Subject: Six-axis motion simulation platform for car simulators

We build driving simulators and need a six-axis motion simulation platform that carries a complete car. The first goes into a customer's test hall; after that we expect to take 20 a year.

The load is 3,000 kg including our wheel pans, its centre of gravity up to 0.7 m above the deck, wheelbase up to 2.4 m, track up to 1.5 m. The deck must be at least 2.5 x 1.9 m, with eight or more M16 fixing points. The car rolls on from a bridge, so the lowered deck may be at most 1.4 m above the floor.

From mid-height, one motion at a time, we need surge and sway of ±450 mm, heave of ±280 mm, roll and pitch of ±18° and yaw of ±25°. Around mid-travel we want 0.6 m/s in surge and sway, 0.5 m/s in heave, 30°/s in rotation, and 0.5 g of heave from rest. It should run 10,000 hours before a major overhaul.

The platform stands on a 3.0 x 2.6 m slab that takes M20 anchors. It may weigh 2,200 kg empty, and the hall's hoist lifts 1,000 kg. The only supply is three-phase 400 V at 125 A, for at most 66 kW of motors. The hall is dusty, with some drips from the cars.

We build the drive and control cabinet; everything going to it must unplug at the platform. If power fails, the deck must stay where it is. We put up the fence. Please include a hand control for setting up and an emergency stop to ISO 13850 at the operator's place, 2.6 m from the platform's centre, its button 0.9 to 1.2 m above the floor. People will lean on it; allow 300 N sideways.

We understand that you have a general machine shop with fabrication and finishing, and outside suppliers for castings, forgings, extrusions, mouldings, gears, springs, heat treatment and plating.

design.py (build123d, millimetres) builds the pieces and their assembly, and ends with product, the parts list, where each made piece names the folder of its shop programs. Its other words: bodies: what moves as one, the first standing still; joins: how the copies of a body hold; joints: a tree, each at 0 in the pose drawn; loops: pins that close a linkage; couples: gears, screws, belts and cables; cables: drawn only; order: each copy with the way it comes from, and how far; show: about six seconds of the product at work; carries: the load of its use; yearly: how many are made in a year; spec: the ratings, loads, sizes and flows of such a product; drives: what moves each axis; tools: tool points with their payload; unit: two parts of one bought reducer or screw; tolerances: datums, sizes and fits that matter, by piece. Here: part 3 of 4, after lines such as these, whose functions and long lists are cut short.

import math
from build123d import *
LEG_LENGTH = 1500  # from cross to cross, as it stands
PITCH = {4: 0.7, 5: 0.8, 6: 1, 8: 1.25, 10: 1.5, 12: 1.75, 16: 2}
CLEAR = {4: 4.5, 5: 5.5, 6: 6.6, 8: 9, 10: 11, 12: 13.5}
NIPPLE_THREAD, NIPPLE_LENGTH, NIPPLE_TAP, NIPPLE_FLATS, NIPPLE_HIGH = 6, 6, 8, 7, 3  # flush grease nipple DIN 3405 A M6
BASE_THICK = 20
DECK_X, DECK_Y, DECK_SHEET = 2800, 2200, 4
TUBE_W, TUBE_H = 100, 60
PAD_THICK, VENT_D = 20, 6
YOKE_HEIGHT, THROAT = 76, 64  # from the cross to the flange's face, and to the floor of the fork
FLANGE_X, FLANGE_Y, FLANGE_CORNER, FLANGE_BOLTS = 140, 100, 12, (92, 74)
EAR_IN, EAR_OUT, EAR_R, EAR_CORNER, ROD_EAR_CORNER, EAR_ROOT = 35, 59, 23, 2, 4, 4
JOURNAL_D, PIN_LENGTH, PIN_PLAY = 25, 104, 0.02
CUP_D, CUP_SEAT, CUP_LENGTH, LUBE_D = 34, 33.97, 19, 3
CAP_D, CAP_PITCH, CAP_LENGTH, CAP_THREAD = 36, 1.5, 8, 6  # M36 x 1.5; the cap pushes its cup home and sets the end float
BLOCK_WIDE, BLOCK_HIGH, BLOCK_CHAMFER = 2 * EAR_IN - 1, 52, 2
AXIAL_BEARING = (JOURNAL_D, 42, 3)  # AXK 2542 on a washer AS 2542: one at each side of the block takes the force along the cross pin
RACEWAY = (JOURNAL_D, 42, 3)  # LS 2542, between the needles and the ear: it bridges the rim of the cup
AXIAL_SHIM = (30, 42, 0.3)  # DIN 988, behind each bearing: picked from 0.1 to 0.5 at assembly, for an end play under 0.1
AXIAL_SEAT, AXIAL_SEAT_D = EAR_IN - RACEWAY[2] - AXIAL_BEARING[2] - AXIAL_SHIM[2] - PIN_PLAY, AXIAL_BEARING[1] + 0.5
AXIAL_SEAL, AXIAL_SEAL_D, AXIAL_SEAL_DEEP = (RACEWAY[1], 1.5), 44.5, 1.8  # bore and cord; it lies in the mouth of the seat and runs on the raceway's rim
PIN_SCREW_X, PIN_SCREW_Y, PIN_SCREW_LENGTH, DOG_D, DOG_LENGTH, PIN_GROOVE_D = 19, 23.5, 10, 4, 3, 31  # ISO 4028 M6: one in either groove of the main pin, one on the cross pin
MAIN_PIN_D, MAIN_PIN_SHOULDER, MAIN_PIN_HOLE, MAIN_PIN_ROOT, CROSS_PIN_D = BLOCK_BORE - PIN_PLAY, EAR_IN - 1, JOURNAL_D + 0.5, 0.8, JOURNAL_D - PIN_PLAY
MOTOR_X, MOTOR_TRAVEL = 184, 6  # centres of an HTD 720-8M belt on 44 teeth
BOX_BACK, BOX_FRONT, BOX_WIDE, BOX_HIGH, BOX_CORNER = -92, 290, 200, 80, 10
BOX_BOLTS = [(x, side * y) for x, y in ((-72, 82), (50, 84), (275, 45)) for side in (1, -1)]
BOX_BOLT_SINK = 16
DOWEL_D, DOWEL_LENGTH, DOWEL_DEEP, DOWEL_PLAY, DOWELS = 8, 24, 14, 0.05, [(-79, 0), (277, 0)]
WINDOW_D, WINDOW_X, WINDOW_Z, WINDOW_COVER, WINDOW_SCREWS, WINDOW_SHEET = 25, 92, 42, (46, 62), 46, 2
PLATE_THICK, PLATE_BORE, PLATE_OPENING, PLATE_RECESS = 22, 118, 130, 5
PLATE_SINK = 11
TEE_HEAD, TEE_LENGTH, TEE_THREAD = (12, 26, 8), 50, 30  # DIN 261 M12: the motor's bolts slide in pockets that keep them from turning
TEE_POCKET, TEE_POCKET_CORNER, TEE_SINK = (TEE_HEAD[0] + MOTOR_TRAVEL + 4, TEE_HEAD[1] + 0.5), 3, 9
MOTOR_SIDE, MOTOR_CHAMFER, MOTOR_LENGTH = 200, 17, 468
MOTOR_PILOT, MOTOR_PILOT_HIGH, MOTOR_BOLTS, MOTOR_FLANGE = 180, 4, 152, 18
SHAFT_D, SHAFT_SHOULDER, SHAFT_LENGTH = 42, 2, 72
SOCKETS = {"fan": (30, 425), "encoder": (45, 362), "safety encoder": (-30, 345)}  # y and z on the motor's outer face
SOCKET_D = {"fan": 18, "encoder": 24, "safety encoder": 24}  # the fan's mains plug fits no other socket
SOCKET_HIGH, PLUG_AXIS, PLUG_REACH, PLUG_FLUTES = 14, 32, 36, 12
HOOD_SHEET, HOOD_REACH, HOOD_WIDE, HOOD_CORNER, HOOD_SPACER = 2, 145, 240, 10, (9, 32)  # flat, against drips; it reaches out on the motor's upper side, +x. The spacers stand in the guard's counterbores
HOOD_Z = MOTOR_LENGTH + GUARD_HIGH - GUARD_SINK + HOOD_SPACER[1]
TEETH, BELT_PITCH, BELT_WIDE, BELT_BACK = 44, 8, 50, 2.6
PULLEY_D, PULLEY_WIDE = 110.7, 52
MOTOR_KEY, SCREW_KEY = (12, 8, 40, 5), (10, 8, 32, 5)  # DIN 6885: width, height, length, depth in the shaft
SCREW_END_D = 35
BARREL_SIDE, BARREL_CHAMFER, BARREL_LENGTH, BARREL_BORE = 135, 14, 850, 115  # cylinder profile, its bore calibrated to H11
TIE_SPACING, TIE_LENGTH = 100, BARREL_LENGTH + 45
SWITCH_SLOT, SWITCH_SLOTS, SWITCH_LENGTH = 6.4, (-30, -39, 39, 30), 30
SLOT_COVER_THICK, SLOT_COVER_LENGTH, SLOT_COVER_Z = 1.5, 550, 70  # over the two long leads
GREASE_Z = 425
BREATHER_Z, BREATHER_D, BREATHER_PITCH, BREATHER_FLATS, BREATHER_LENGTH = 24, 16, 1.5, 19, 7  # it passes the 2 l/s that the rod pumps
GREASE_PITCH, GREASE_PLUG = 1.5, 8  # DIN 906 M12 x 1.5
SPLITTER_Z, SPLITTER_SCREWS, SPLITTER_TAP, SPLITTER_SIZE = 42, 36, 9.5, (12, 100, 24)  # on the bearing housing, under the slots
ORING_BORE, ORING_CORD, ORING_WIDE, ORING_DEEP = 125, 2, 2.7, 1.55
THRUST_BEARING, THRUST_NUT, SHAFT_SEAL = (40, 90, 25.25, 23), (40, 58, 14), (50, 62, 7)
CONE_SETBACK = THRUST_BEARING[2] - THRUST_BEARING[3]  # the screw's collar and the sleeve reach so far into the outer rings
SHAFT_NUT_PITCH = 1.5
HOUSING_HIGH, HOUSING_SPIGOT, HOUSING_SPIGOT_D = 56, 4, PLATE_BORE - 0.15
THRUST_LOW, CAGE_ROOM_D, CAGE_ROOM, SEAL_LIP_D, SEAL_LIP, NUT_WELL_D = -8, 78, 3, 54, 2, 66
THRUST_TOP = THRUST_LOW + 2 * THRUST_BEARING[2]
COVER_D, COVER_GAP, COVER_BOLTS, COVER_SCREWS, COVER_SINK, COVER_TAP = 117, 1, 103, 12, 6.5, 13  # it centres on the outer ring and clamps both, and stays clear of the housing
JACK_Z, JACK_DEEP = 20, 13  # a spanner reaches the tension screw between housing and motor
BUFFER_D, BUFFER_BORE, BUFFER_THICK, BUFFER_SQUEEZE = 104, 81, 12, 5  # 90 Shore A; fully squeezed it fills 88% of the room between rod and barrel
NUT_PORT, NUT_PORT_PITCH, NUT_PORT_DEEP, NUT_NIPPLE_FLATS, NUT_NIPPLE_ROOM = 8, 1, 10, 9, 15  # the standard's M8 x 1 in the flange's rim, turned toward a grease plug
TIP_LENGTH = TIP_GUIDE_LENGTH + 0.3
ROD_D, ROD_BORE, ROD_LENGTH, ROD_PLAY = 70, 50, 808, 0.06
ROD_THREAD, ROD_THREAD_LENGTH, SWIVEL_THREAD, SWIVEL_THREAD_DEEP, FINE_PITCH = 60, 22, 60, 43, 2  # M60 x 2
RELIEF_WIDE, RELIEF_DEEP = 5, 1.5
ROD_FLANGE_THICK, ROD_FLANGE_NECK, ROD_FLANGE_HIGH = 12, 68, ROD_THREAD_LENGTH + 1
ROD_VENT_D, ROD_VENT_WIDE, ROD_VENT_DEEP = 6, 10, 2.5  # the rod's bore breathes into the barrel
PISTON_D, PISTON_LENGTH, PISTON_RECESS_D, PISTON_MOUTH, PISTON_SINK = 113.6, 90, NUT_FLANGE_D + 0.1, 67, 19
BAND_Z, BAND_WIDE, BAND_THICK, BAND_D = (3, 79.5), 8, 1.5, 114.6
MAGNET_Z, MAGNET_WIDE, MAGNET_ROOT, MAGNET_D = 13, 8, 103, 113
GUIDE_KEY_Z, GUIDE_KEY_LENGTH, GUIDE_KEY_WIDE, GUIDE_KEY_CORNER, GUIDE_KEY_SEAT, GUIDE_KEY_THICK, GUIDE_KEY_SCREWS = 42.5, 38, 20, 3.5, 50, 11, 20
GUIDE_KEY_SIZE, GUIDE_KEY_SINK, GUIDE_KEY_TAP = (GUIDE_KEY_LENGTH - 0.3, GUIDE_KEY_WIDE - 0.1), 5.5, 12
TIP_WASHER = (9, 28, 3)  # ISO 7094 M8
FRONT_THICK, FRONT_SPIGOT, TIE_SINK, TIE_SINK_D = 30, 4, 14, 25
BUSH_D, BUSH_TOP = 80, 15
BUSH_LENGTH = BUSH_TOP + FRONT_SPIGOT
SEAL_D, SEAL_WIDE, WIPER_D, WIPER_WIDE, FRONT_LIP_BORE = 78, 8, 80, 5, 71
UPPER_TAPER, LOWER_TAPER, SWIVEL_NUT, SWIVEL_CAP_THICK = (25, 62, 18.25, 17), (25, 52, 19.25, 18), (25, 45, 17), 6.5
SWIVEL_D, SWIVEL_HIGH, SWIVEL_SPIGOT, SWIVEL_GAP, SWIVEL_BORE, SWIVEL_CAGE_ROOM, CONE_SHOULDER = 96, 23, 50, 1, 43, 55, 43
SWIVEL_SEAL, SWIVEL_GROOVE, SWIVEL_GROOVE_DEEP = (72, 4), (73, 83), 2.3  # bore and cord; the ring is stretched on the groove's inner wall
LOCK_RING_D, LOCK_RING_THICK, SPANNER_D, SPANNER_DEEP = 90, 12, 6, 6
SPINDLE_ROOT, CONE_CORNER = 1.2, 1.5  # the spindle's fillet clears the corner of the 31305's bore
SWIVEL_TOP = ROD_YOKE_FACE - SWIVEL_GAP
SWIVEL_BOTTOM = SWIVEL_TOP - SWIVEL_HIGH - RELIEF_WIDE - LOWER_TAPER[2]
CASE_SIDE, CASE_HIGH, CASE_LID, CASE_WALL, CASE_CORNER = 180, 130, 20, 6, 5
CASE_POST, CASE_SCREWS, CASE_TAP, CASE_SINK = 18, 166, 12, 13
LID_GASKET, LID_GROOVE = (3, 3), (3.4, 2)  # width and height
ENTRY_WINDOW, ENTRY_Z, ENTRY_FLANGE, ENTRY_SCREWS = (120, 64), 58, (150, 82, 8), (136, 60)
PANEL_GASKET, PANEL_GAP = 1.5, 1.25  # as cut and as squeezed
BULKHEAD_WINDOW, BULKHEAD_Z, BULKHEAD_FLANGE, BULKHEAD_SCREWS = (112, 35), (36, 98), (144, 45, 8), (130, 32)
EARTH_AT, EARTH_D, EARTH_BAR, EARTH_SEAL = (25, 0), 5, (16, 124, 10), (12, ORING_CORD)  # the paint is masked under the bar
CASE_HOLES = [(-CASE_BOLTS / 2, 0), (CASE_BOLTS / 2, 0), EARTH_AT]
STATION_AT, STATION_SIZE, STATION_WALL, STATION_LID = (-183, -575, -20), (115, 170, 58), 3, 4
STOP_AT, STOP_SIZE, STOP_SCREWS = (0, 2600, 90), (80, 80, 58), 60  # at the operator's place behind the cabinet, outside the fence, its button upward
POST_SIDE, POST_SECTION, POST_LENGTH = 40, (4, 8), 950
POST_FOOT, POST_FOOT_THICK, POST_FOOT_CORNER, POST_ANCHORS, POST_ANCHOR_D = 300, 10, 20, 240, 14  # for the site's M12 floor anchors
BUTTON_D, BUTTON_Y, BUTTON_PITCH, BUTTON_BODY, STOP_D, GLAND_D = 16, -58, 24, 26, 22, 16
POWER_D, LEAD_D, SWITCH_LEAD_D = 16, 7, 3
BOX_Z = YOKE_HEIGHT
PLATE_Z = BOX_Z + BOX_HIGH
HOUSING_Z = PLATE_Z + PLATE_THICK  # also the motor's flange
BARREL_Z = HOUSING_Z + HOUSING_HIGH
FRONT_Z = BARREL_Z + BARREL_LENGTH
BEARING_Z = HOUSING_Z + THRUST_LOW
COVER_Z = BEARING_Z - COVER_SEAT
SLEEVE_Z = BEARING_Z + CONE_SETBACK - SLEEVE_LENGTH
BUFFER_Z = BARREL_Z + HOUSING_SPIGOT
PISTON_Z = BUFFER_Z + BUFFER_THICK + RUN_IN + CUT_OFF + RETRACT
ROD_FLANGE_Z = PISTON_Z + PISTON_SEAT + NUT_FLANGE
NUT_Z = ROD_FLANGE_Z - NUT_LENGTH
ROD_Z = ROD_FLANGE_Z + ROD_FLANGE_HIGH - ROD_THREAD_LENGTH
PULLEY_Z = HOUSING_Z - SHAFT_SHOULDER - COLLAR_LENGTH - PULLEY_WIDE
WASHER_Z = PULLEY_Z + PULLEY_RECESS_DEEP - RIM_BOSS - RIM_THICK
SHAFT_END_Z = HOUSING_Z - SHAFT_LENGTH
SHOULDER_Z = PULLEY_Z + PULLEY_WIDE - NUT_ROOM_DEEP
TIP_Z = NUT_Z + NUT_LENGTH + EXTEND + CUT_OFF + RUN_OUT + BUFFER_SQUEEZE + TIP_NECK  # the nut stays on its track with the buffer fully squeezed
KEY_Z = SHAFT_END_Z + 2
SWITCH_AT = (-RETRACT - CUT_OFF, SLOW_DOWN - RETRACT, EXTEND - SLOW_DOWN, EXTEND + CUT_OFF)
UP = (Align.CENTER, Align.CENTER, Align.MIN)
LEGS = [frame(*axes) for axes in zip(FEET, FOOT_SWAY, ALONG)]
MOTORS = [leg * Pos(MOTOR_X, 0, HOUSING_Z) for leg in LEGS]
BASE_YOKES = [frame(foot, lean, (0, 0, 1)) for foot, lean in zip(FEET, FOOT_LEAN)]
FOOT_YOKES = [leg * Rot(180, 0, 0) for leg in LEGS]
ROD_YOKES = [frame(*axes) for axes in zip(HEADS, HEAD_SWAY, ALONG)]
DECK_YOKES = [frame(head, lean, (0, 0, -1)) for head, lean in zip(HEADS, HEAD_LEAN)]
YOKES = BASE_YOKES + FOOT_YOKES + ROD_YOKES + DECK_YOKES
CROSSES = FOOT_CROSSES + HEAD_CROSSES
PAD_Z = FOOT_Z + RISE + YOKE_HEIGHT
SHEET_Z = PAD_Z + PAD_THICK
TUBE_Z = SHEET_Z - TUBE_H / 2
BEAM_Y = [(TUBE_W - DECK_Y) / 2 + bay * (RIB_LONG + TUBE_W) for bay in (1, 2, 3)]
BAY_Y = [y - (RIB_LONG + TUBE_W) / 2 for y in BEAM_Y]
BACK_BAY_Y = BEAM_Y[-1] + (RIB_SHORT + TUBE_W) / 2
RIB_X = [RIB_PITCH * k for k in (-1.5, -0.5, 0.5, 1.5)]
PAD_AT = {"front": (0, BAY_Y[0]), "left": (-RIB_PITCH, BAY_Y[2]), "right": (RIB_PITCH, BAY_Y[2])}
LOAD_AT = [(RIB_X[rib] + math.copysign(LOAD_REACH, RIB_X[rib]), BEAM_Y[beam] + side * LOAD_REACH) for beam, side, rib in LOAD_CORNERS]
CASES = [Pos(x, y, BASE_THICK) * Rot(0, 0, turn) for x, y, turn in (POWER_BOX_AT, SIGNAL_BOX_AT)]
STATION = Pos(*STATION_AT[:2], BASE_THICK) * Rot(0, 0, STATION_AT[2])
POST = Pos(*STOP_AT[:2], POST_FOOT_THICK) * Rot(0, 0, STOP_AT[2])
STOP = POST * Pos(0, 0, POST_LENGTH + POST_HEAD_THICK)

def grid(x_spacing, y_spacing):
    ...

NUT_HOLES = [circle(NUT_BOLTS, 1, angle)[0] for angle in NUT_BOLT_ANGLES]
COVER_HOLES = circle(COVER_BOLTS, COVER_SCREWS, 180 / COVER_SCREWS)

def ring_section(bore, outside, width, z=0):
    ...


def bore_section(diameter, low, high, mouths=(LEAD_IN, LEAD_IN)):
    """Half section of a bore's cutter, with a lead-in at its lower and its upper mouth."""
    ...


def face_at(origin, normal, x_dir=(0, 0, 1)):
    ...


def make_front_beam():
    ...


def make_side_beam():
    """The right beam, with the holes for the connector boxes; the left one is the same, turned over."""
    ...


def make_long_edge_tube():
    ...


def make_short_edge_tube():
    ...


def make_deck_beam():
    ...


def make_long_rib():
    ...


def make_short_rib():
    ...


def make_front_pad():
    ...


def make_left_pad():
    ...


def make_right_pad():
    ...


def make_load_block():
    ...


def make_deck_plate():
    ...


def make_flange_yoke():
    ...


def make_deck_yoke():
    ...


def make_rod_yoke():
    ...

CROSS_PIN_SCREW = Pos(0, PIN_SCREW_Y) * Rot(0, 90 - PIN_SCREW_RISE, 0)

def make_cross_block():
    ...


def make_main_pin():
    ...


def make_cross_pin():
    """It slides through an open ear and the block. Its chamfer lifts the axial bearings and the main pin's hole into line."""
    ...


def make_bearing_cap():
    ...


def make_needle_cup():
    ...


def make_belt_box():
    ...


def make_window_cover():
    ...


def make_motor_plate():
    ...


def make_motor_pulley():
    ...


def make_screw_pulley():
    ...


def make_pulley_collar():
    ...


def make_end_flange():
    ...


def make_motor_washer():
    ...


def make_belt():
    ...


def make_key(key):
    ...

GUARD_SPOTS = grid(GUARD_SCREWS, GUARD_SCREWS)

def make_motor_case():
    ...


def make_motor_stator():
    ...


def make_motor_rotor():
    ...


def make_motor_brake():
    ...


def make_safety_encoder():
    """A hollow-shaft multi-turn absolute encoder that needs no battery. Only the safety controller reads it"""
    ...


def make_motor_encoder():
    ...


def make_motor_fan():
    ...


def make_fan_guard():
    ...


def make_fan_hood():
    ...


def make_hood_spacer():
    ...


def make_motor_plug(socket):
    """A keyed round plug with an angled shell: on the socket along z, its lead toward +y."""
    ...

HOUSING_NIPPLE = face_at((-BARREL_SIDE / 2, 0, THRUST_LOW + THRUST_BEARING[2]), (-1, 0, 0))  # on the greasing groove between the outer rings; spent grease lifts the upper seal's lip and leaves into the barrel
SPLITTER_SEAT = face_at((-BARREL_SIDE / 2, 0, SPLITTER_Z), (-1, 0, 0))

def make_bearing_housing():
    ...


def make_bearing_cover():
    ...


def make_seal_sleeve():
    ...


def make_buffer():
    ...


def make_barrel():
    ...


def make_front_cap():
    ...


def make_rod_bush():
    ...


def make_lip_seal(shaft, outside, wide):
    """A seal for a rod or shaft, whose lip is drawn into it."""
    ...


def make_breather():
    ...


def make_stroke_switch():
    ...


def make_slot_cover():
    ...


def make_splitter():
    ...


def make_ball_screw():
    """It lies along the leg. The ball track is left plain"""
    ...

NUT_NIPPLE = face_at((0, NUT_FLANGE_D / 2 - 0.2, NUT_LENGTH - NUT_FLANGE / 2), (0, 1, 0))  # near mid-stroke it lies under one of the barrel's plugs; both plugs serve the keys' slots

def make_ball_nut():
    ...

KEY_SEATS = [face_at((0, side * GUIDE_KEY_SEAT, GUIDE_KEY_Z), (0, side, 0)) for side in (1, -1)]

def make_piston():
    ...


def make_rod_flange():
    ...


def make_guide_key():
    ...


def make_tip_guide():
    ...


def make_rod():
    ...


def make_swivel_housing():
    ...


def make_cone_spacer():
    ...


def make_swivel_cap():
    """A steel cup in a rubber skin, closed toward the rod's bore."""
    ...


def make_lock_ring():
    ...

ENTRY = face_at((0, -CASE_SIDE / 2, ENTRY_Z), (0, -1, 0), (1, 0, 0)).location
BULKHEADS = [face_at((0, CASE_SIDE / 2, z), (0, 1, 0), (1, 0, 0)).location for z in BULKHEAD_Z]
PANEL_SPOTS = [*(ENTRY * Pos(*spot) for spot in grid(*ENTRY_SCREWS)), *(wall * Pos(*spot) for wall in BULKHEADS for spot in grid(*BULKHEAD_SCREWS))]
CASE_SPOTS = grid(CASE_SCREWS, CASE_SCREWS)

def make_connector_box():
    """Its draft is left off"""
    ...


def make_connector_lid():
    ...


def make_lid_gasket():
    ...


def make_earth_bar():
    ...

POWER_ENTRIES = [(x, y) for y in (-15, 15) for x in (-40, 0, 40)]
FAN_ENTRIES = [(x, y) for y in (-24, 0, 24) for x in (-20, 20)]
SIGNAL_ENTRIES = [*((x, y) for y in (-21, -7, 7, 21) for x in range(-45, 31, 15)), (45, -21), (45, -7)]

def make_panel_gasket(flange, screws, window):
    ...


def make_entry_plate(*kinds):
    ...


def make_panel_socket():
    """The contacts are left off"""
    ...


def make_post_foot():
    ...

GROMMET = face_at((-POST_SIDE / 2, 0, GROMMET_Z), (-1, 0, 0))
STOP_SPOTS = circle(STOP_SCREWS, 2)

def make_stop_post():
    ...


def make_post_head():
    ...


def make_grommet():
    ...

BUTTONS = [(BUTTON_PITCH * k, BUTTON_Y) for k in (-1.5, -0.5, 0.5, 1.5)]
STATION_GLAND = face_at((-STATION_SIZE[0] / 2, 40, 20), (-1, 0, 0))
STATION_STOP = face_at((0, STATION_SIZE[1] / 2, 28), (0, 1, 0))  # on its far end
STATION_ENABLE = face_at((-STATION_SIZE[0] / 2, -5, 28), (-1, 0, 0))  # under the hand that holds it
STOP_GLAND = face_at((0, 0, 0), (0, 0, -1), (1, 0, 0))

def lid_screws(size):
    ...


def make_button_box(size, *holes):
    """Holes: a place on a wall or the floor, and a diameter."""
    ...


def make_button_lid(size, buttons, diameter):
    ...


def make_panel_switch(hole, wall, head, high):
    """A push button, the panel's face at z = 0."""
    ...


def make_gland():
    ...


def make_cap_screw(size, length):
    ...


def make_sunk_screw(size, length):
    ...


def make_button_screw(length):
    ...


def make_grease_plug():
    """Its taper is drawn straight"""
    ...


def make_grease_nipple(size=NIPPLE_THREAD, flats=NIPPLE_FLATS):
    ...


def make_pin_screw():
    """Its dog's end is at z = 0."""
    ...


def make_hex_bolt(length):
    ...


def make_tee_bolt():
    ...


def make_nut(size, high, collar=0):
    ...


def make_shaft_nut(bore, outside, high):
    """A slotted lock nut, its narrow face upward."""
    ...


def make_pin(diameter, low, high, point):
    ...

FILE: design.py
def make_ring(bore, outside, wide):
    with BuildPart() as ring:
        revolve(ring_section(bore, outside, wide), Axis.Z)
    return ring.part


def make_inner_ring(bearing, corner=0):
    bore, outside, _, wide = bearing
    with BuildPart() as ring:
        Cylinder((bore + (outside - bore) / 3) / 2, wide, align=UP)
        revolve(bore_section(bore, 0, wide, (0, corner)), Axis.Z, mode=Mode.SUBTRACT)
    return ring.part


def make_outer_ring(bearing):
    """The outer ring, with the rolling elements drawn as one band"""
    bore, outside, wide, _ = bearing
    third = (outside - bore) / 3
    with BuildPart() as ring:
        revolve(ring_section(outside - third, outside, wide), Axis.Z)
        revolve(ring_section(bore + third + 0.06, outside - third, wide - 4, 2), Axis.Z)
    return ring.part


def make_oring(bore, cord):
    with BuildPart() as ring:
        Torus((bore + cord) / 2, cord / 2)
    return ring.part


# ---------------------------------------------------------------- assembly
def copies(piece, frames, *places):
    """A copy at each place in each frame, frame by frame."""
    return [frame * (place.location if isinstance(place, Plane) else place) * piece for frame in frames for place in places or [Pos()]]


def at(z):
    return Pos(0, 0, z)


def from_above(spots, z):
    return [Pos(*spot, z) for spot in spots]


def from_below(spots, z):
    return [Pos(*spot, z) * Rot(180, 0, 0) for spot in spots]


def both_ears(distance):
    return [Rot(0, turn, 0) * at(distance) for turn in (90, -90)]


TIES = grid(TIE_SPACING, TIE_SPACING)
SHAFTS = [(0, 0), (MOTOR_X, 0)]
HALF_BARREL = BARREL_SIDE / 2
WINDOW = face_at((WINDOW_X, -BOX_WIDE / 2, BOX_Z + WINDOW_Z), (0, -1, 0)).location
GUIDE_KEYS = [at(PISTON_Z) * seat.location for seat in KEY_SEATS]
SPLITTER = at(HOUSING_Z) * SPLITTER_SEAT.location
JACK = face_at((HALF_BARREL, 0, HOUSING_Z + JACK_Z), (1, 0, 0)).location
PLUGS = [face_at((MOTOR_SIDE / 2 + SOCKET_HIGH - 8, y, z), (1, 0, 0), (0, 0, -1)).location for y, z in SOCKETS.values()]
SWITCHES = [Pos(SWITCH_SLOT / 2 - HALF_BARREL, y, PISTON_Z + MAGNET_Z + MAGNET_WIDE / 2 + stroke) for y, stroke in zip(SWITCH_SLOTS, SWITCH_AT)]
DECK = [at(TUBE_Z)]

if __name__ == "__main__":
    assembly = Compound(children=[
        make_front_beam(),  # Front beam-1
        *copies(make_side_beam(), [Pos(), at(BASE_THICK) * Rot(0, 180, 0)], Rot(0, 0, 120)),  # Side beam
        *copies(make_long_edge_tube(), DECK, *(Rot(0, 0, turn) * Pos(0, (TUBE_W - DECK_Y) / 2) for turn in (0, 180))),  # Long edge tube
        *copies(make_short_edge_tube(), DECK, *(Rot(0, 0, turn) * Pos(0, (TUBE_W - DECK_X) / 2) for turn in (90, 270))),  # Short edge tube
        *copies(make_deck_beam(), DECK, *(Pos(0, y) for y in BEAM_Y)),  # Deck beam
        *copies(make_long_rib(), DECK, *(Pos(x, y) * Rot(0, 0, 90) for y in BAY_Y for x in RIB_X)),  # Long rib
        *copies(make_short_rib(), DECK, *(Pos(x, BACK_BAY_Y) * Rot(0, 0, 90) for x in RIB_X)),  # Short rib
        Pos(*PAD_AT["front"], PAD_Z) * make_front_pad(),  # Front pad-1
        Pos(*PAD_AT["left"], PAD_Z) * make_left_pad(),  # Left pad-1
        Pos(*PAD_AT["right"], PAD_Z) * make_right_pad(),  # Right pad-1
        *copies(make_load_block(), [Pos()], *from_above(LOAD_AT, SHEET_Z)),  # Load block
        *copies(make_deck_plate(), [at(SHEET_Z), at(SHEET_Z + DECK_SHEET) * Rot(0, 180, 0)]),  # Deck plate
        *copies(make_flange_yoke(), BASE_YOKES + FOOT_YOKES),  # Flange yoke
        *copies(make_cap_screw(12, 30), BASE_YOKES + FOOT_YOKES, *from_above(grid(*FLANGE_BOLTS), -THROAT)),  # Yoke screw
        *copies(make_rod_yoke(), ROD_YOKES),  # Rod yoke
        *copies(make_deck_yoke(), DECK_YOKES),  # Deck yoke
        *copies(make_sunk_screw(12, 35), DECK_YOKES, *from_below(grid(*FLANGE_BOLTS), -YOKE_HEIGHT - PAD_THICK)),  # Deck screw
        *copies(make_cross_block(), CROSSES),  # Cross block
        *copies(make_main_pin(), CROSSES, Rot(0, 90, 0)),  # Main pin
        *copies(make_cross_pin(), CROSSES, Rot(90, 0, 0)),  # Cross pin
        *copies(make_pin_screw(), CROSSES, Pos(PIN_SCREW_X, 0, PIN_GROOVE_D / 2), CROSS_PIN_SCREW * at(CROSS_PIN_D / 2)),  # Pin screw, thread lock
        *copies(make_ring(*AXIAL_SHIM), BASE_YOKES + DECK_YOKES, *both_ears(AXIAL_SEAT)),  # Cardan shim
        *copies(make_ring(AXIAL_BEARING[0] + 0.1, *AXIAL_BEARING[1:]), BASE_YOKES + DECK_YOKES, *both_ears(AXIAL_SEAT + AXIAL_SHIM[2])),  # Axial needle bearing
        *copies(make_ring(RACEWAY[0] + 0.1, *RACEWAY[1:]), BASE_YOKES + DECK_YOKES, *both_ears(EAR_IN - PIN_PLAY - RACEWAY[2])),  # Raceway washer
        *copies(make_oring(*AXIAL_SEAL), BASE_YOKES + DECK_YOKES, *both_ears((BLOCK_WIDE + AXIAL_SEAL[1]) / 2 - AXIAL_SEAL_DEEP)),  # Cardan seal
        *copies(make_needle_cup(), YOKES, *both_ears(EAR_IN)),  # Needle cup
        *copies(make_bearing_cap(), YOKES, *both_ears(EAR_IN + CUP_LENGTH)),  # Bearing cap
        *copies(make_grease_nipple(), YOKES, *both_ears(EAR_IN + CUP_LENGTH + CAP_LENGTH)),  # Cardan grease nipple
        *copies(make_belt_box(), LEGS, at(BOX_Z)),  # Belt box
        *copies(make_cap_screw(10, 80), LEGS, *from_below(BOX_BOLTS, BOX_Z + BOX_BOLT_SINK)),  # Box screw
        *copies(make_pin(DOWEL_D, 0, DOWEL_LENGTH, 0.8), LEGS, *from_above(DOWELS, PLATE_Z - DOWEL_DEEP)),  # Dowel
        *copies(make_window_cover(), LEGS, WINDOW),  # Window cover
        *copies(make_button_screw(10), LEGS, *(WINDOW * Pos(side * WINDOW_SCREWS / 2, 0, WINDOW_SHEET) for side in (1, -1))),  # Window screw
        *copies(make_motor_plate(), LEGS, at(PLATE_Z)),  # Motor plate

        *copies(make_cap_screw(10, 30), LEGS, *from_below(TIES, PLATE_Z + PLATE_SINK)),  # Housing screw
        *copies(make_motor_case(), MOTORS),  # Motor case
        *copies(make_motor_stator(), MOTORS),  # Motor stator
        *copies(make_motor_rotor(), MOTORS),  # Motor rotor
        *copies(make_motor_brake(), MOTORS),  # Motor brake
        *copies(make_motor_encoder(), MOTORS),  # Motor encoder
        *copies(make_safety_encoder(), MOTORS),  # Safety encoder
        *copies(make_motor_fan(), MOTORS),  # Motor fan
        *copies(make_fan_guard(), MOTORS, at(MOTOR_LENGTH)),  # Fan guard
        *copies(make_hood_spacer(), MOTORS, *from_above(GUARD_SPOTS, HOOD_Z - HOOD_SPACER[1])),  # Hood spacer
        *copies(make_fan_hood(), MOTORS, at(HOOD_Z)),  # Fan hood
        *copies(make_cap_screw(5, 50), MOTORS, *from_above(GUARD_SPOTS, HOOD_Z + HOOD_SHEET)),  # Guard screw
        *copies(make_motor_plug(SOCKET_D["fan"]), MOTORS, PLUGS[0]),  # Fan plug
        *copies(make_motor_plug(SOCKET_D["safety encoder"]), MOTORS, PLUGS[2]),  # Motor plug
        *copies(make_motor_plug(SOCKET_D["encoder"]), MOTORS, PLUGS[1]),  # Encoder plug
        *copies(make_tee_bolt(), MOTORS, *from_below(grid(MOTOR_BOLTS, MOTOR_BOLTS), TEE_SINK - PLATE_THICK)),  # Motor bolt
        *copies(make_nut(12, 10.8, 3.6), MOTORS, *from_above(grid(MOTOR_BOLTS, MOTOR_BOLTS), MOTOR_FLANGE)),  # Motor nut
        *copies(make_hex_bolt(20), LEGS, JACK * at(MOTOR_X - MOTOR_SIDE / 2 - HALF_BARREL - 5.3)),  # Tension screw
        *copies(make_nut(8, 4), LEGS, JACK),  # Tension nut
        *copies(make_motor_pulley(), LEGS, Pos(MOTOR_X, 0, PULLEY_Z)),  # Motor pulley
        *copies(make_pulley_collar(), LEGS, Pos(MOTOR_X, 0, PULLEY_Z + PULLEY_WIDE)),  # Pulley collar
        *copies(make_key(MOTOR_KEY), LEGS, Pos(MOTOR_X + SHAFT_D / 2 - MOTOR_KEY[3], 0, KEY_Z)),  # Motor key
        *copies(make_screw_pulley(), LEGS, at(PULLEY_Z)),  # Screw pulley
        *copies(make_key(SCREW_KEY), LEGS, Pos(SCREW_END_D / 2 - SCREW_KEY[3], 0, KEY_Z)),  # Screw key
        *copies(make_end_flange(), LEGS, at(WASHER_Z)),  # End flange
        *copies(make_motor_washer(), LEGS, Pos(MOTOR_X, 0, WASHER_Z)),  # Motor washer
        *copies(make_sunk_screw(10, 30), LEGS, *from_below(SHAFTS, WASHER_Z)),  # Pulley screw, thread lock
        *copies(make_belt(), LEGS, at(PULLEY_Z + (PULLEY_WIDE - BELT_WIDE) / 2)),  # Belt
        *copies(make_bearing_housing(), LEGS, at(HOUSING_Z)),  # Bearing housing
        *copies(make_inner_ring(THRUST_BEARING), LEGS, at(BEARING_Z + CONE_SETBACK), at(BEARING_Z + THRUST_BEARING[2])),  # Thrust inner ring
        *copies(make_outer_ring(THRUST_BEARING), LEGS, at(BEARING_Z), at(BEARING_Z + THRUST_BEARING[2])),  # Thrust outer ring
        *copies(make_seal_sleeve(), LEGS, at(SLEEVE_Z)),  # Seal sleeve
        *copies(make_shaft_nut(*THRUST_NUT), LEGS, at(SLEEVE_Z - THRUST_NUT[2])),  # Thrust lock nut
        *copies(make_lip_seal(*SHAFT_SEAL), LEGS, at(COVER_Z + SEAL_LIP), at(HOUSING_Z + THRUST_TOP + CAGE_ROOM)),  # Shaft seal
        *copies(make_grease_nipple(), LEGS, at(HOUSING_Z) * HOUSING_NIPPLE.location),  # Cylinder grease nipple
        *copies(make_bearing_cover(), LEGS, at(COVER_Z)),  # Bearing cover
        *copies(make_cap_screw(6, 20), LEGS, *from_below(COVER_HOLES, COVER_Z + COVER_SINK)),  # Cover screw
        *copies(make_buffer(), LEGS, at(BUFFER_Z), at(FRONT_Z - FRONT_SPIGOT - BUFFER_THICK)),  # Buffer
        *copies(make_oring(ORING_BORE, ORING_CORD), LEGS, at(BARREL_Z - ORING_DEEP / 2), at(FRONT_Z + ORING_DEEP / 2)),  # Cap seal
        *copies(make_barrel(), LEGS, at(BARREL_Z)),  # Barrel
        *copies(make_grease_plug(), LEGS, *(face_at((0, side * (HALF_BARREL + 2), BARREL_Z + GREASE_Z), (0, side, 0)) for side in (1, -1))),  # Grease plug
        *copies(make_breather(), LEGS, face_at((HALF_BARREL, 0, BARREL_Z + BREATHER_Z), (1, 0, 0))),  # Breather
        *copies(make_stroke_switch(), LEGS, *SWITCHES),  # Stroke switch
        *copies(make_slot_cover(), LEGS, *(Pos(SLOT_COVER_THICK / 2 - HALF_BARREL, y, BARREL_Z + SLOT_COVER_Z) for y in SWITCH_SLOTS[2:])),  # Slot cover
        *copies(make_splitter(), LEGS, SPLITTER),  # Switch splitter
        *copies(make_cap_screw(4, 16), LEGS, *(SPLITTER * Pos(0, side * SPLITTER_SCREWS / 2, SPLITTER_SIZE[0] - 4) for side in (1, -1))),  # Splitter screw
        *copies(make_pin(10, -TIE_LENGTH, 0, 0.6), LEGS, *from_above(TIES, FRONT_Z + FRONT_THICK - 1)),  # Tie rod
        *copies(make_nut(10, 8.4, 3), LEGS, *from_above(TIES, FRONT_Z + FRONT_THICK - TIE_SINK)),  # Tie nut
        *copies(make_front_cap(), LEGS, at(FRONT_Z)),  # Front cap
        *copies(make_rod_bush(), LEGS, at(FRONT_Z + BUSH_TOP - BUSH_LENGTH)),  # Rod bush
        *copies(make_lip_seal(ROD_D, SEAL_D, SEAL_WIDE), LEGS, *from_below([(0, 0)], FRONT_Z + BUSH_TOP + SEAL_WIDE)),  # Rod seal
        *copies(make_lip_seal(ROD_D, WIPER_D, WIPER_WIDE), LEGS, at(FRONT_Z + FRONT_THICK - WIPER_WIDE)),  # Wiper
        *copies(make_ball_screw(), LEGS),  # Ball screw
        *copies(make_tip_guide(), LEGS, at(TIP_Z + 0.15)),  # Tip guide
        *copies(make_ring(*TIP_WASHER), LEGS, at(TIP_Z + TIP_LENGTH)),  # Tip washer
        *copies(make_cap_screw(8, 20), LEGS, at(TIP_Z + TIP_LENGTH + TIP_WASHER[2])),  # Tip screw, thread lock
        *copies(make_ball_nut(), LEGS, at(NUT_Z)),  # Ball nut
        *copies(make_grease_nipple(NUT_PORT, NUT_NIPPLE_FLATS), LEGS, at(NUT_Z) * NUT_NIPPLE.location),  # Nut grease nipple
        *copies(make_cap_screw(8, 70), LEGS, *from_below(NUT_HOLES, PISTON_Z + PISTON_SINK)),  # Nut screw
        *copies(make_piston(), LEGS, at(PISTON_Z)),  # Piston
        *copies(make_ring(BAND_D - 2 * BAND_THICK, BAND_D, BAND_WIDE), LEGS, *(at(PISTON_Z + z + 0.1) for z in BAND_Z)),  # Wear band
        *copies(make_ring(MAGNET_ROOT, MAGNET_D, MAGNET_WIDE), LEGS, at(PISTON_Z + MAGNET_Z + 0.1)),  # Magnet band
        *copies(make_guide_key(), LEGS, *GUIDE_KEYS),  # Guide key
        *copies(make_cap_screw(5, 16), LEGS, *(key * Pos(side * GUIDE_KEY_SCREWS / 2, 0, GUIDE_KEY_THICK - GUIDE_KEY_SINK) for key in GUIDE_KEYS for side in (1, -1))),  # Key screw
        *copies(make_rod_flange(), LEGS, at(ROD_FLANGE_Z)),  # Rod flange
        *copies(make_rod(), LEGS, at(ROD_Z)),  # Rod
        *copies(make_lock_ring(), LEGS, at(ROD_Z + ROD_LENGTH)),  # Lock ring
        *copies(make_swivel_housing(), LEGS, at(LEG_LENGTH + SWIVEL_TOP - SWIVEL_HIGH)),  # Swivel housing
        *copies(make_inner_ring(UPPER_TAPER, CONE_CORNER), ROD_YOKES, at(SWIVEL_TOP - UPPER_TAPER[3])),  # Upper cone
        *copies(make_outer_ring(UPPER_TAPER), ROD_YOKES, at(SWIVEL_TOP - UPPER_TAPER[2])),  # Upper race
        *copies(make_cone_spacer(), ROD_YOKES, at(SWIVEL_BOTTOM + LOWER_TAPER[3])),  # Cone spacer
        *copies(make_inner_ring(LOWER_TAPER), ROD_YOKES, at(SWIVEL_BOTTOM)),  # Lower cone
        *copies(make_outer_ring(LOWER_TAPER), ROD_YOKES, at(SWIVEL_BOTTOM)),  # Lower race
        *copies(make_shaft_nut(*SWIVEL_NUT), ROD_YOKES, at(SWIVEL_BOTTOM - SWIVEL_NUT[2])),  # Swivel lock nut
        *copies(make_oring(*SWIVEL_SEAL), ROD_YOKES, at(SWIVEL_TOP + (SWIVEL_GAP - SWIVEL_GROOVE_DEEP) / 2)),  # Swivel seal
        *copies(make_swivel_cap(), ROD_YOKES, at(SWIVEL_TOP - SWIVEL_HIGH - SWIVEL_SPIGOT)),  # Swivel cap
        *copies(make_connector_box(), CASES),  # Connector box
        *copies(make_cap_screw(8, 20), CASES, *from_above(CASE_HOLES[:2], CASE_WALL)),  # Chassis screw
        *copies(make_oring(*EARTH_SEAL), CASES, Pos(*EARTH_AT, ORING_DEEP / 2)),  # Earth seal
        *copies(make_earth_bar(), CASES, Pos(*EARTH_AT, CASE_WALL)),  # Earth bar
        *copies(make_cap_screw(8, 30), CASES, Pos(*EARTH_AT, CASE_WALL + EARTH_BAR[2])),  # Earth screw
        *copies(make_lid_gasket(), CASES, at(CASE_HIGH + LID_GROOVE[1] / 2)),  # Lid gasket
        *copies(make_connector_lid(), CASES, at(CASE_HIGH)),  # Connector lid
        *copies(make_cap_screw(5, 16), CASES, *from_above(CASE_SPOTS, CASE_HIGH + CASE_LID - CASE_SINK)),  # Connector lid screw
        *copies(make_panel_gasket(ENTRY_FLANGE, ENTRY_SCREWS, ENTRY_WINDOW), CASES, ENTRY * at(PANEL_GAP / 2)),  # Entry gasket
        CASES[0] * ENTRY * at(PANEL_GAP) * make_entry_plate((POWER_ENTRIES, POWER_D), (FAN_ENTRIES, LEAD_D)),  # Power entry plate-1
        CASES[1] * ENTRY * at(PANEL_GAP) * make_entry_plate((SIGNAL_ENTRIES, LEAD_D)),  # Signal entry plate-1
        *copies(make_panel_gasket(BULKHEAD_FLANGE, BULKHEAD_SCREWS, BULKHEAD_WINDOW), CASES, *(wall * at(PANEL_GAP / 2) for wall in BULKHEADS)),  # Socket gasket
        *copies(make_panel_socket(), CASES[:1], *(wall * at(PANEL_GAP) for wall in BULKHEADS)),  # Power socket
        CASES[1] * BULKHEADS[0] * at(PANEL_GAP) * make_panel_socket(),  # Signal socket-1
        CASES[1] * BULKHEADS[1] * at(PANEL_GAP) * make_panel_socket(),  # Encoder socket-1
        *copies(make_cap_screw(4, 16), CASES, *(spot * at(PANEL_GAP + ENTRY_FLANGE[2]) for spot in PANEL_SPOTS)),  # Panel screw
        STATION * make_button_box(STATION_SIZE, (STATION_GLAND, GLAND_D), (STATION_STOP, STOP_D + 0.2), (STATION_ENABLE, BUTTON_D + 0.2)),  # Station box-1
        STATION * at(STATION_SIZE[2]) * make_button_lid(STATION_SIZE, BUTTONS, BUTTON_D),  # Station lid-1
        *copies(make_button_screw(10), [STATION], *from_above(lid_screws(STATION_SIZE), STATION_SIZE[2] + STATION_LID)),  # Lid screw
        *copies(make_panel_switch(BUTTON_D, STATION_LID, 14, 8), [STATION], *from_above(BUTTONS, STATION_SIZE[2] + STATION_LID)),  # Push button
        *copies(make_ring(BUTTON_D, BUTTON_D + 5, 4), [STATION], *from_below(BUTTONS, STATION_SIZE[2])),  # Button nut
        STATION * STATION_ENABLE.location * make_panel_switch(BUTTON_D, STATION_LID, 20, 12),  # Enabling switch-1
        STATION * STATION_ENABLE.location * at(-STATION_WALL - 4) * make_ring(BUTTON_D, BUTTON_D + 5, 4),  # Button nut-5
        POST * at(-POST_FOOT_THICK) * make_post_foot(),  # Post foot-1
        POST * make_stop_post(),  # Stop post-1
        POST * at(POST_LENGTH) * make_post_head(),  # Post head-1
        POST * GROMMET.location * make_grommet(),  # Post grommet-1
        STOP * make_button_box(STOP_SIZE, (STOP_GLAND, GLAND_D), *((spot, CLEAR[4]) for spot in STOP_SPOTS)),  # Stop box-1
        *copies(make_button_screw(10), [STOP], *from_above(STOP_SPOTS, STATION_WALL)),  # Stop box screw
        STOP * at(STOP_SIZE[2]) * make_button_lid(STOP_SIZE, [(0, 0)], STOP_D),  # Stop box lid-1
        *copies(make_button_screw(10), [STOP], *from_above(lid_screws(STOP_SIZE), STOP_SIZE[2] + STATION_LID)),  # Lid screw
        *copies(make_panel_switch(STOP_D, STATION_LID, 40, 28), [STOP * at(STOP_SIZE[2] + STATION_LID), STATION * STATION_STOP.location]),  # Emergency stop button
        *copies(make_ring(STOP_D, STOP_D + 6, 4), [STOP * at(STOP_SIZE[2]), STATION * STATION_STOP.location * at(-STATION_WALL)], at(-4)),  # Stop button nut
        *copies(make_gland(), [STATION * STATION_GLAND.location, STOP * STOP_GLAND.location]),  # Station gland
    ])


# ---------------------------------------------------------------- product
def one(name, index):
    return f"{name}-{index + 1}"


def some(name, index, count):
    """The copies of a piece that lie in the frame of that index."""
    return [one(name, index * count + k) for k in range(count)]


def of_leg(leg, counts):
    return [copy for name, count in counts.items() for copy in some(name, leg, count)]


def way(place, direction):
    return list((place * Pos(*direction)).position - place.position)


def spot(place, point):
    return list((place * Pos(*point)).position)


def put(names, place, direction, travel):
    return {"put": [names] if isinstance(names, str) else names, "from": way(place, direction), "travel": travel}


def made(name, material, finish, *threads):
    return {name: {"folder": name.lower().replace(" ", "_"), "material": material, "finish": finish, **({"threads": list(threads)} if threads else {})}}


def bought(name, what, finish=None, material=None, grams=None, *threads):
    words = {"bought": what, "finish": finish, "material": material, "grams": grams, "threads": list(threads)}
    return {name: {word: value for word, value in words.items() if value}}


def thread(male, diameter, pitch, start, end):
    start, end = ((0, 0, point) if isinstance(point, (int, float)) else point for point in (start, end))
    return {"male": male, "d": diameter, "pitch": pitch, "from": list(start), "to": list(end)}


X, Y, Z, BACK, DOWNWARD = (1, 0, 0), (0, 1, 0), (0, 0, 1), (-1, 0, 0), (0, 0, -1)
WORLD = Pos()
BASE_PAINT, DECK_PAINT, BLACK_STEEL, BLACK_ALLOY = "#4a4d54 paint", "#7d868f paint", "blackened steel", "#232428 paint"
MOTOR = "AC servo motor, 200 frame, 400 V 11 kW 23 A, 70 N m rated, 175 N m peak, 3000 rpm at most by field weakening, with 24 V brake 150 N m, 23-bit absolute encoder and a second multi-turn absolute encoder"
BLOWER = "axial fan with guard for a 200 frame, 230 V 45 W"
BALL_SCREW = "ball screw 40 x 10, C5, with collar, ends machined, with flanged nut DIN 69051 of six circuits, greased by M8 x 1 in its flange"
ENCLOSURE = "push-button enclosure 170 x 115 x 62 with lid, ABS"
STOP_ENCLOSURE = "emergency stop enclosure 80 x 80 x 62 with lid, ABS"
CASE = "die-cast enclosure 180 x 180 x 150 with lugs and lid, IP66, cut out and tapped to order"
BULKHEAD = "coded modular panel connector in an EMC bulkhead housing 24 B with two locking levers, IP65, earth on the frame"
EAR_THREADS = [thread(False, CAP_D, CAP_PITCH, (side * EAR_OUT, 0, 0), (side * (EAR_OUT - CAP_THREAD), 0, 0)) for side in (1, -1)]

PIECES = [
    *(made(name, "mild steel S235", BASE_PAINT) for name in ("Front beam", "Side beam")),
    *(made(name, "mild steel S235", DECK_PAINT) for name in ("Long edge tube", "Short edge tube", "Deck beam", "Long rib", "Short rib", "Front pad", "Left pad", "Right pad", "Load block", "Deck plate")),
    made("Flange yoke", "alloy steel 42CrMo4", BLACK_STEEL, *EAR_THREADS),
    made("Deck yoke", "alloy steel 42CrMo4", BLACK_STEEL, *EAR_THREADS),
    made("Rod yoke", "alloy steel 42CrMo4", BLACK_STEEL, *EAR_THREADS),
    made("Cross block", "alloy steel 42CrMo4", BLACK_STEEL),
    *(made(name, "case-hardening steel 16MnCr5", "steel") for name in ("Main pin", "Cross pin")),
    made("Bearing cap", "steel C45", BLACK_STEEL, thread(True, CAP_D, CAP_PITCH, 0, CAP_LENGTH)),
    made("Belt box", "aluminium 6061-T6", BLACK_ALLOY),
    made("Motor plate", "aluminium 6061-T6", BLACK_ALLOY),
    made("Window cover", "aluminium 5052-H32", BLACK_ALLOY),
    made("Fan hood", "aluminium 5052-H32", BLACK_ALLOY),
    *(made(name, "aluminium 7075-T6", "anodised aluminium") for name in ("Motor pulley", "Screw pulley")),
    *(made(name, "steel C45", BLACK_STEEL) for name in ("Pulley collar", "End flange", "Motor washer", "Hood spacer")),
    made("Bearing cover", "alloy steel 42CrMo4", BLACK_STEEL),
    *(made(name, "steel C45", "steel") for name in ("Seal sleeve", "Cone spacer")),
    made("Bearing housing", "steel C45", BLACK_STEEL, *(thread(False, 10, PITCH[10], (*tie, HOUSING_HIGH), (*tie, 0)) for tie in TIES)),
    made("Buffer", "rubber NBR", "black rubber"),
    made("Barrel", "aluminium 6063-T6", "anodised aluminium"),
    made("Front cap", "aluminium 6061-T6", BLACK_ALLOY),
    made("Rod bush", "phosphor bronze", "bronze"),
    made("Piston", "aluminium 6061-T6", "aluminium"),
    made("Rod flange", "steel C45", "steel", thread(False, ROD_THREAD, FINE_PITCH, ROD_FLANGE_HIGH, ROD_VENT_DEEP)),
    made("Guide key", "acetal (POM)", "white plastic"),
    made("Tip guide", "acetal (POM)", "white plastic"),
    made("Rod", "steel C45", "chrome", thread(True, ROD_THREAD, FINE_PITCH, 0, ROD_THREAD_LENGTH - RELIEF_WIDE), thread(False, SWIVEL_THREAD, FINE_PITCH, ROD_LENGTH, ROD_LENGTH - SWIVEL_THREAD_DEEP)),
    made("Swivel housing", "alloy steel 42CrMo4", "nickel", thread(True, SWIVEL_THREAD, FINE_PITCH, -SWIVEL_SPIGOT, -RELIEF_WIDE)),
    made("Lock ring", "steel C45", BLACK_STEEL, thread(False, SWIVEL_THREAD, FINE_PITCH, 0, LOCK_RING_THICK)),
    *(made(name, "mild steel S235", "#c8cccb paint") for name in ("Post foot", "Stop post", "Post head")),
    bought("Motor case", MOTOR, "#2b2c30 paint", "aluminium", 16000, *(thread(False, 5, PITCH[5], (*at_, MOTOR_LENGTH), (*at_, MOTOR_LENGTH - 12)) for at_ in GUARD_SPOTS)),
    bought("Motor stator", MOTOR, "copper", "steel", 17000),
    bought("Motor rotor", MOTOR, "steel", "steel", 13000, thread(False, 10, PITCH[10], -SHAFT_LENGTH, 24 - SHAFT_LENGTH)),
    bought("Motor brake", MOTOR, "zinc steel", "steel", 7400),
    bought("Motor encoder", MOTOR, "black plastic", "aluminium", 200),
    bought("Safety encoder", MOTOR, "black plastic", "aluminium", 120),
    bought("Motor fan", BLOWER, "black plastic", "aluminium", 700),
    bought("Fan guard", BLOWER, "#2aa8d8 paint", "aluminium", 500),
    bought("Fan plug", "keyed round plug MS3108, small shell, 3 poles, 250 V, angled, with cable clamp", "#55583a paint", "aluminium", 50),
    bought("Motor plug", "keyed round plug MS3108, 10 poles for the safety encoder, screened, angled, with cable clamp", "#55583a paint", "aluminium", 70),
    bought("Encoder plug", "keyed round plug MS3108, 17 poles, screened, angled, with cable clamp", "#2f8f45 paint", "aluminium", 70),
    bought("Belt", "heavy-duty toothed belt HTD 720-8M-50, 8 mm pitch, with aramid cords, for 3.5 kN of pull", "black rubber", "rubber", 200),
    bought("Motor bolt", f"T-head bolt DIN 261 M12 x {TEE_LENGTH}, 8.8", "zinc steel", "steel", None, thread(True, 12, PITCH[12], TEE_THREAD - TEE_LENGTH, -TEE_LENGTH)),
    bought("Motor key", "parallel key DIN 6885 A 12 x 8 x 40", "steel", "steel"),
    bought("Screw key", "parallel key DIN 6885 A 10 x 8 x 32", "steel", "steel"),
    bought("Ball screw", BALL_SCREW, "steel", "steel", 8500, thread(False, 10, PITCH[10], SHAFT_END_Z, SHAFT_END_Z + 24), thread(False, 8, PITCH[8], TIP_Z + TIP_LENGTH, TIP_Z + TIP_LENGTH - 21), thread(True, THRUST_NUT[0], SHAFT_NUT_PITCH, SHOULDER_Z, SLEEVE_Z + 3)),
    bought("Ball nut", BALL_SCREW, "steel", "steel", 1600, thread(False, NUT_PORT, NUT_PORT_PITCH, NUT_NIPPLE.origin, NUT_NIPPLE.offset(-NUT_PORT_DEEP).origin)),
    *(bought(name, "taper roller bearing 31308, 40 x 90 x 25.25, of a pair matched face to face with light preload", "steel", "steel", grams) for name, grams in (("Thrust inner ring", 270), ("Thrust outer ring", 450))),
    *(bought(name, "taper roller bearing 31305, 25 x 62 x 18.25", "steel", "steel", grams) for name, grams in (("Upper cone", 100), ("Upper race", 160))),
    *(bought(name, "taper roller bearing 32205 B, 25 x 52 x 19.25", "steel", "steel", grams) for name, grams in (("Lower cone", 70), ("Lower race", 120))),
    bought("Thrust lock nut", "precision shaft nut M40 x 1.5, 58 x 14, with three radial locking screws", BLACK_STEEL, "steel", 140, thread(False, THRUST_NUT[0], SHAFT_NUT_PITCH, 0, THRUST_NUT[2])),
    bought("Swivel lock nut", "precision shaft nut M25 x 1.5, 45 x 17, with axial locking screws", BLACK_STEEL, "steel", 130, thread(False, SWIVEL_NUT[0], SHAFT_NUT_PITCH, 0, SWIVEL_NUT[2])),
    bought("Needle cup", "sealed full-complement needle bearing cup for cardan joints, with thrust washer and grease hole, 25 x 34 x 19", "steel", "steel", 65),
    bought("Axial needle bearing", "thrust needle bearing AXK 2542 with one washer AS 2542, 25 x 42 x 3", "steel", "steel", 15),
    bought("Raceway washer", "hardened bearing washer LS 2542, 25 x 42 x 3", "steel", "steel", 21),
    bought("Cardan seal", "ORING 42x1.5"),
    bought("Cardan shim", "shim ring DIN 988 30 x 42 x 0.3, its thickness picked at assembly", "steel", "steel"),
    bought("Pin screw, thread lock", f"dog-point set screw ISO 4028 M6 x {PIN_SCREW_LENGTH}", BLACK_STEEL, "steel", None, thread(True, 6, PITCH[6], DOG_LENGTH, PIN_SCREW_LENGTH)),
    *(bought(name, "flush grease nipple DIN 3405 A M6", BLACK_STEEL, "steel", None, thread(True, NIPPLE_THREAD, PITCH[NIPPLE_THREAD], 0, -NIPPLE_LENGTH)) for name in ("Cardan grease nipple", "Cylinder grease nipple")),
    bought("Nut grease nipple", "flush grease nipple DIN 3405 A M8 x 1", BLACK_STEEL, "steel", None, thread(True, NUT_PORT, NUT_PORT_PITCH, 0, -NIPPLE_LENGTH)),
    bought("Shaft seal", "rotary shaft seal DIN 3760 A 50 x 62 x 7, NBR", "black rubber", "rubber NBR", 15),
    bought("Swivel seal", "ORING 72x4"),
    bought("Swivel cap", "sealing cap 52 x 6.5, NBR on steel", "black rubber", "rubber NBR", 20),
    {"Wear band": {"bought": "PTFE-bronze guide band 8 x 1.5, cut from the roll", "finish": "#8a6a3a plastic", "material": "PTFE", "grams": 13, "flexible": True}},
    bought("Magnet band", "flexible rubber-bonded NdFeB magnet strip 8 x 5", "black rubber", "rubber", 60),
    bought("Rod seal", "rod seal 70 x 78 x 8, NBR", "black rubber", "rubber NBR", 10),
    bought("Wiper", "press-in wiper 70 x 80 x 5, NBR", "black rubber", "rubber NBR", 20),
    bought("Cap seal", "ORING 125x2"),
    bought("Grease plug", "taper screw plug DIN 906 M12 x 1.5", "zinc steel", "steel", None, thread(True, 12, GREASE_PITCH, 0, -GREASE_PLUG)),
    bought("Breather", "sintered breather M16 x 1.5", "brass", "brass", 18, thread(True, BREATHER_D, BREATHER_PITCH, 0, -BREATHER_LENGTH)),
    bought("Stroke switch", "magnetic limit switch for a 6.4 slot, 24 V, with clamping clip", "black plastic", "PA6", 8),
    bought("Slot cover", "clip-in cover strip for a 6.4 sensor slot, cut from the roll", "#c4c7ca plastic", "PVC", 6),
    bought("Switch splitter", "four-way sensor splitter, 24 V", "black plastic", "PA6", 50),
    bought("Tip washer", "washer ISO 7094 M8, 9 x 28 x 3", "zinc steel", "steel"),
    bought("Connector box", CASE, "#1f7fd0 paint", "aluminium", 1900, *(thread(False, 5, PITCH[5], (*at_, CASE_HIGH), (*at_, CASE_HIGH - CASE_TAP)) for at_ in CASE_SPOTS),
           *(thread(False, 4, PITCH[4], at_.position, spot(at_, (0, 0, -CASE_WALL))) for at_ in PANEL_SPOTS)),
    bought("Connector lid", CASE, "#1f7fd0 paint", "aluminium", 520),
    bought("Lid gasket", "EPDM foam lid gasket 3 x 3 for an enclosure 180 x 180", "black rubber", "foam", 3),
    bought("Entry gasket", "flat gasket 1.5 mm for a cable entry plate, NBR", "black rubber", "rubber NBR", 8),
    bought("Socket gasket", "flange gasket 1.5 mm for a bulkhead housing 24 B, NBR", "black rubber", "rubber NBR", 5),
    bought("Earth seal", "ORING 12x2"),
    bought("Earth bar", "earth terminal bar, 14 ways to 10 mm2, tinned brass", "tinned copper", "brass", 140),
    bought("Power entry plate", "EMC cable entry plate with sealing grommets, strain relief and screen contacts, IP65, 6 x 16 and 6 x 7 mm", "aluminium", "aluminium", 220),
    bought("Signal entry plate", "EMC cable entry plate with sealing grommets, strain relief and screen contacts, IP65, 26 x 7 mm", "aluminium", "aluminium", 240),
    bought("Power socket", f"{BULKHEAD}, five modules of 2 x 70 A 690 V and one of 6 x 16 A 500 V", "grey paint", "aluminium", 450),
    bought("Signal socket", f"{BULKHEAD}, six modules of 12 x 10 A", "grey paint", "aluminium", 400),
    bought("Encoder socket", f"{BULKHEAD}, six screened modules of 20 poles", "grey paint", "aluminium", 500),
    *(bought(name, what, finish, "ABS", grams, thread(False, GLAND_D, 1.5, gland.origin, gland.offset(-STATION_WALL).origin), *(thread(False, 4, PITCH[4], (*at_, size[2]), (*at_, size[2] - 10)) for at_ in lid_screws(size)))
      for name, what, finish, grams, size, gland in (("Station box", ENCLOSURE, "#f07030 plastic", 190, STATION_SIZE, STATION_GLAND), ("Stop box", STOP_ENCLOSURE, "black plastic", 90, STOP_SIZE, STOP_GLAND))),
    bought("Station lid", ENCLOSURE, "white plastic", "ABS", 80),
    bought("Stop box lid", STOP_ENCLOSURE, "yellow plastic", "ABS", 25),
    bought("Push button", "push button 16 mm, 24 V 2 A", "black plastic", "PA6", 12, thread(True, BUTTON_D, 1, 0, -STATION_LID - 8)),
    bought("Enabling switch", "three-position enabling switch 16 mm, two contacts, 24 V 1 A", "black plastic", "PA6", 12, thread(True, BUTTON_D, 1, 0, -STATION_LID - 8)),
    bought("Button nut", "ring nut M16 x 1", "black plastic", "PA6", 1, thread(False, BUTTON_D, 1, 0, 4)),
    bought("Stop button nut", "ring nut M22 x 1", "black plastic", "PA6", 1, thread(False, STOP_D, 1, 0, 4)),
    bought("Emergency stop button", "emergency stop button 22 mm, two break contacts, 24 V 3 A", "red plastic", "PA6", 45, thread(True, STOP_D, 1, 0, -STATION_WALL - 8)),
    bought("Station gland", "GLAND M16"),
    bought("Post grommet", "cable grommet for a 12 mm hole in a 4 mm wall, bore 7, EPDM", "black rubber", "rubber", 1),

    # Cap screws are of class 12.9, the others and the tie rods 8.8 or better. Those of yokes, belt box, cylinder and piston, the bearing caps and the rod's flange go in with thread lock, the panel screws with sealant.
    *(bought(name, size) for name, size in {
        "Yoke screw": "ISO4762 M12x30", "Deck screw": "ISO10642 M12x35", "Box screw": "ISO4762 M10x80", "Dowel": "ISO2338 8x24",
        "Window screw": "ISO7380 M4x10", "Housing screw": "ISO4762 M10x30", "Motor nut": "ISO7040 M12",
        "Tension screw": "ISO4017 M8x20", "Tension nut": "ISO4035 M8", "Pulley screw, thread lock": "ISO10642 M10x30", "Cover screw": "ISO4762 M6x20",
        "Splitter screw": "ISO4762 M4x16", "Tie rod": f"ROD M10x{TIE_LENGTH}", "Tie nut": "ISO7040 M10",
        "Tip screw, thread lock": "ISO4762 M8x20", "Nut screw": "ISO4762 M8x70", "Key screw": "ISO4762 M5x16", "Guard screw": "ISO4762 M5x50", "Chassis screw": "ISO4762 M8x20",
        "Earth screw": "ISO4762 M8x30", "Connector lid screw": "ISO4762 M5x16", "Stop box screw": "ISO7380 M4x10", "Panel screw": "ISO4762 M4x16", "Lid screw": "ISO7380 M4x10"}.items()),
]

BASE_YOKE, FOOT_YOKE, ROD_YOKE, DECK_YOKE = 0, 6, 12, 18  # where each kind starts among YOKES
FOOT, HEAD_CROSS = 0, 6  # and among CROSSES
MOTOR_PARTS = {"Motor case": 1, "Motor stator": 1, "Motor brake": 1, "Motor encoder": 1, "Safety encoder": 1}
AXIAL_PARTS = ("Cardan shim", "Axial needle bearing", "Cardan seal", "Raceway washer")


def yoke_name(index):
    return one("Flange yoke", index) if index < ROD_YOKE else one("Rod yoke", index - ROD_YOKE) if index < DECK_YOKE else one("Deck yoke", index - DECK_YOKE)


def yoke_parts(index):
    return [yoke_name(index), *some("Needle cup", index, 2), *some("Bearing cap", index, 2), *some("Cardan grease nipple", index, 2)]


def cross_parts(index):
    return [one(name, index) for name in ("Cross block", "Main pin", "Cross pin")] + some("Pin screw, thread lock", index, 2) + [ring for name in AXIAL_PARTS for ring in some(name, index, 2)]


def leg_bodies(leg):
    n = leg + 1
    return {
        f"foot cross {n}": cross_parts(FOOT + leg),
        f"cylinder {n}": yoke_parts(FOOT_YOKE + leg) + some("Yoke screw", FOOT_YOKE + leg, 4) + of_leg(leg, {
            "Belt box": 1, "Box screw": 6, "Dowel": 2, "Window cover": 1, "Window screw": 2, "Motor plate": 1, "Housing screw": 4, **MOTOR_PARTS, "Motor fan": 1, "Fan guard": 1, "Hood spacer": 4, "Fan hood": 1, "Guard screw": 4, "Fan plug": 1, "Motor plug": 1, "Encoder plug": 1,
            "Motor bolt": 4, "Motor nut": 4, "Tension screw": 1, "Tension nut": 1, "Belt": 1, "Bearing housing": 1, "Thrust outer ring": 2, "Bearing cover": 1,
            "Cover screw": COVER_SCREWS, "Shaft seal": 2, "Buffer": 2, "Cap seal": 2, "Barrel": 1, "Grease plug": 2, "Breather": 1, "Cylinder grease nipple": 1, "Stroke switch": 4, "Slot cover": 2, "Switch splitter": 1, "Splitter screw": 2,
            "Tie rod": 4, "Tie nut": 4, "Front cap": 1, "Rod bush": 1, "Rod seal": 1, "Wiper": 1}),
        f"rotor {n}": of_leg(leg, {"Motor rotor": 1, "Motor pulley": 1, "Pulley collar": 1, "Motor key": 1, "Motor washer": 1}) + some("Pulley screw, thread lock", leg, 2)[1:],
        f"screw {n}": of_leg(leg, {"Ball screw": 1, "Screw pulley": 1, "Screw key": 1, "Thrust inner ring": 2, "Seal sleeve": 1, "Thrust lock nut": 1, "Tip guide": 1, "Tip washer": 1, "Tip screw, thread lock": 1, "End flange": 1}) + some("Pulley screw, thread lock", leg, 2)[:1],
        f"ram {n}": of_leg(leg, {
            "Ball nut": 1, "Nut grease nipple": 1, "Nut screw": 8, "Piston": 1, "Wear band": 2, "Magnet band": 1, "Guide key": 2, "Key screw": 4, "Rod flange": 1, "Rod": 1,
            "Lock ring": 1, "Swivel housing": 1, "Upper race": 1, "Lower race": 1, "Swivel seal": 1, "Swivel cap": 1}),
        f"rod yoke {n}": yoke_parts(ROD_YOKE + leg) + of_leg(leg, {"Upper cone": 1, "Cone spacer": 1, "Lower cone": 1, "Swivel lock nut": 1}),
        f"head cross {n}": cross_parts(HEAD_CROSS + leg),
    }
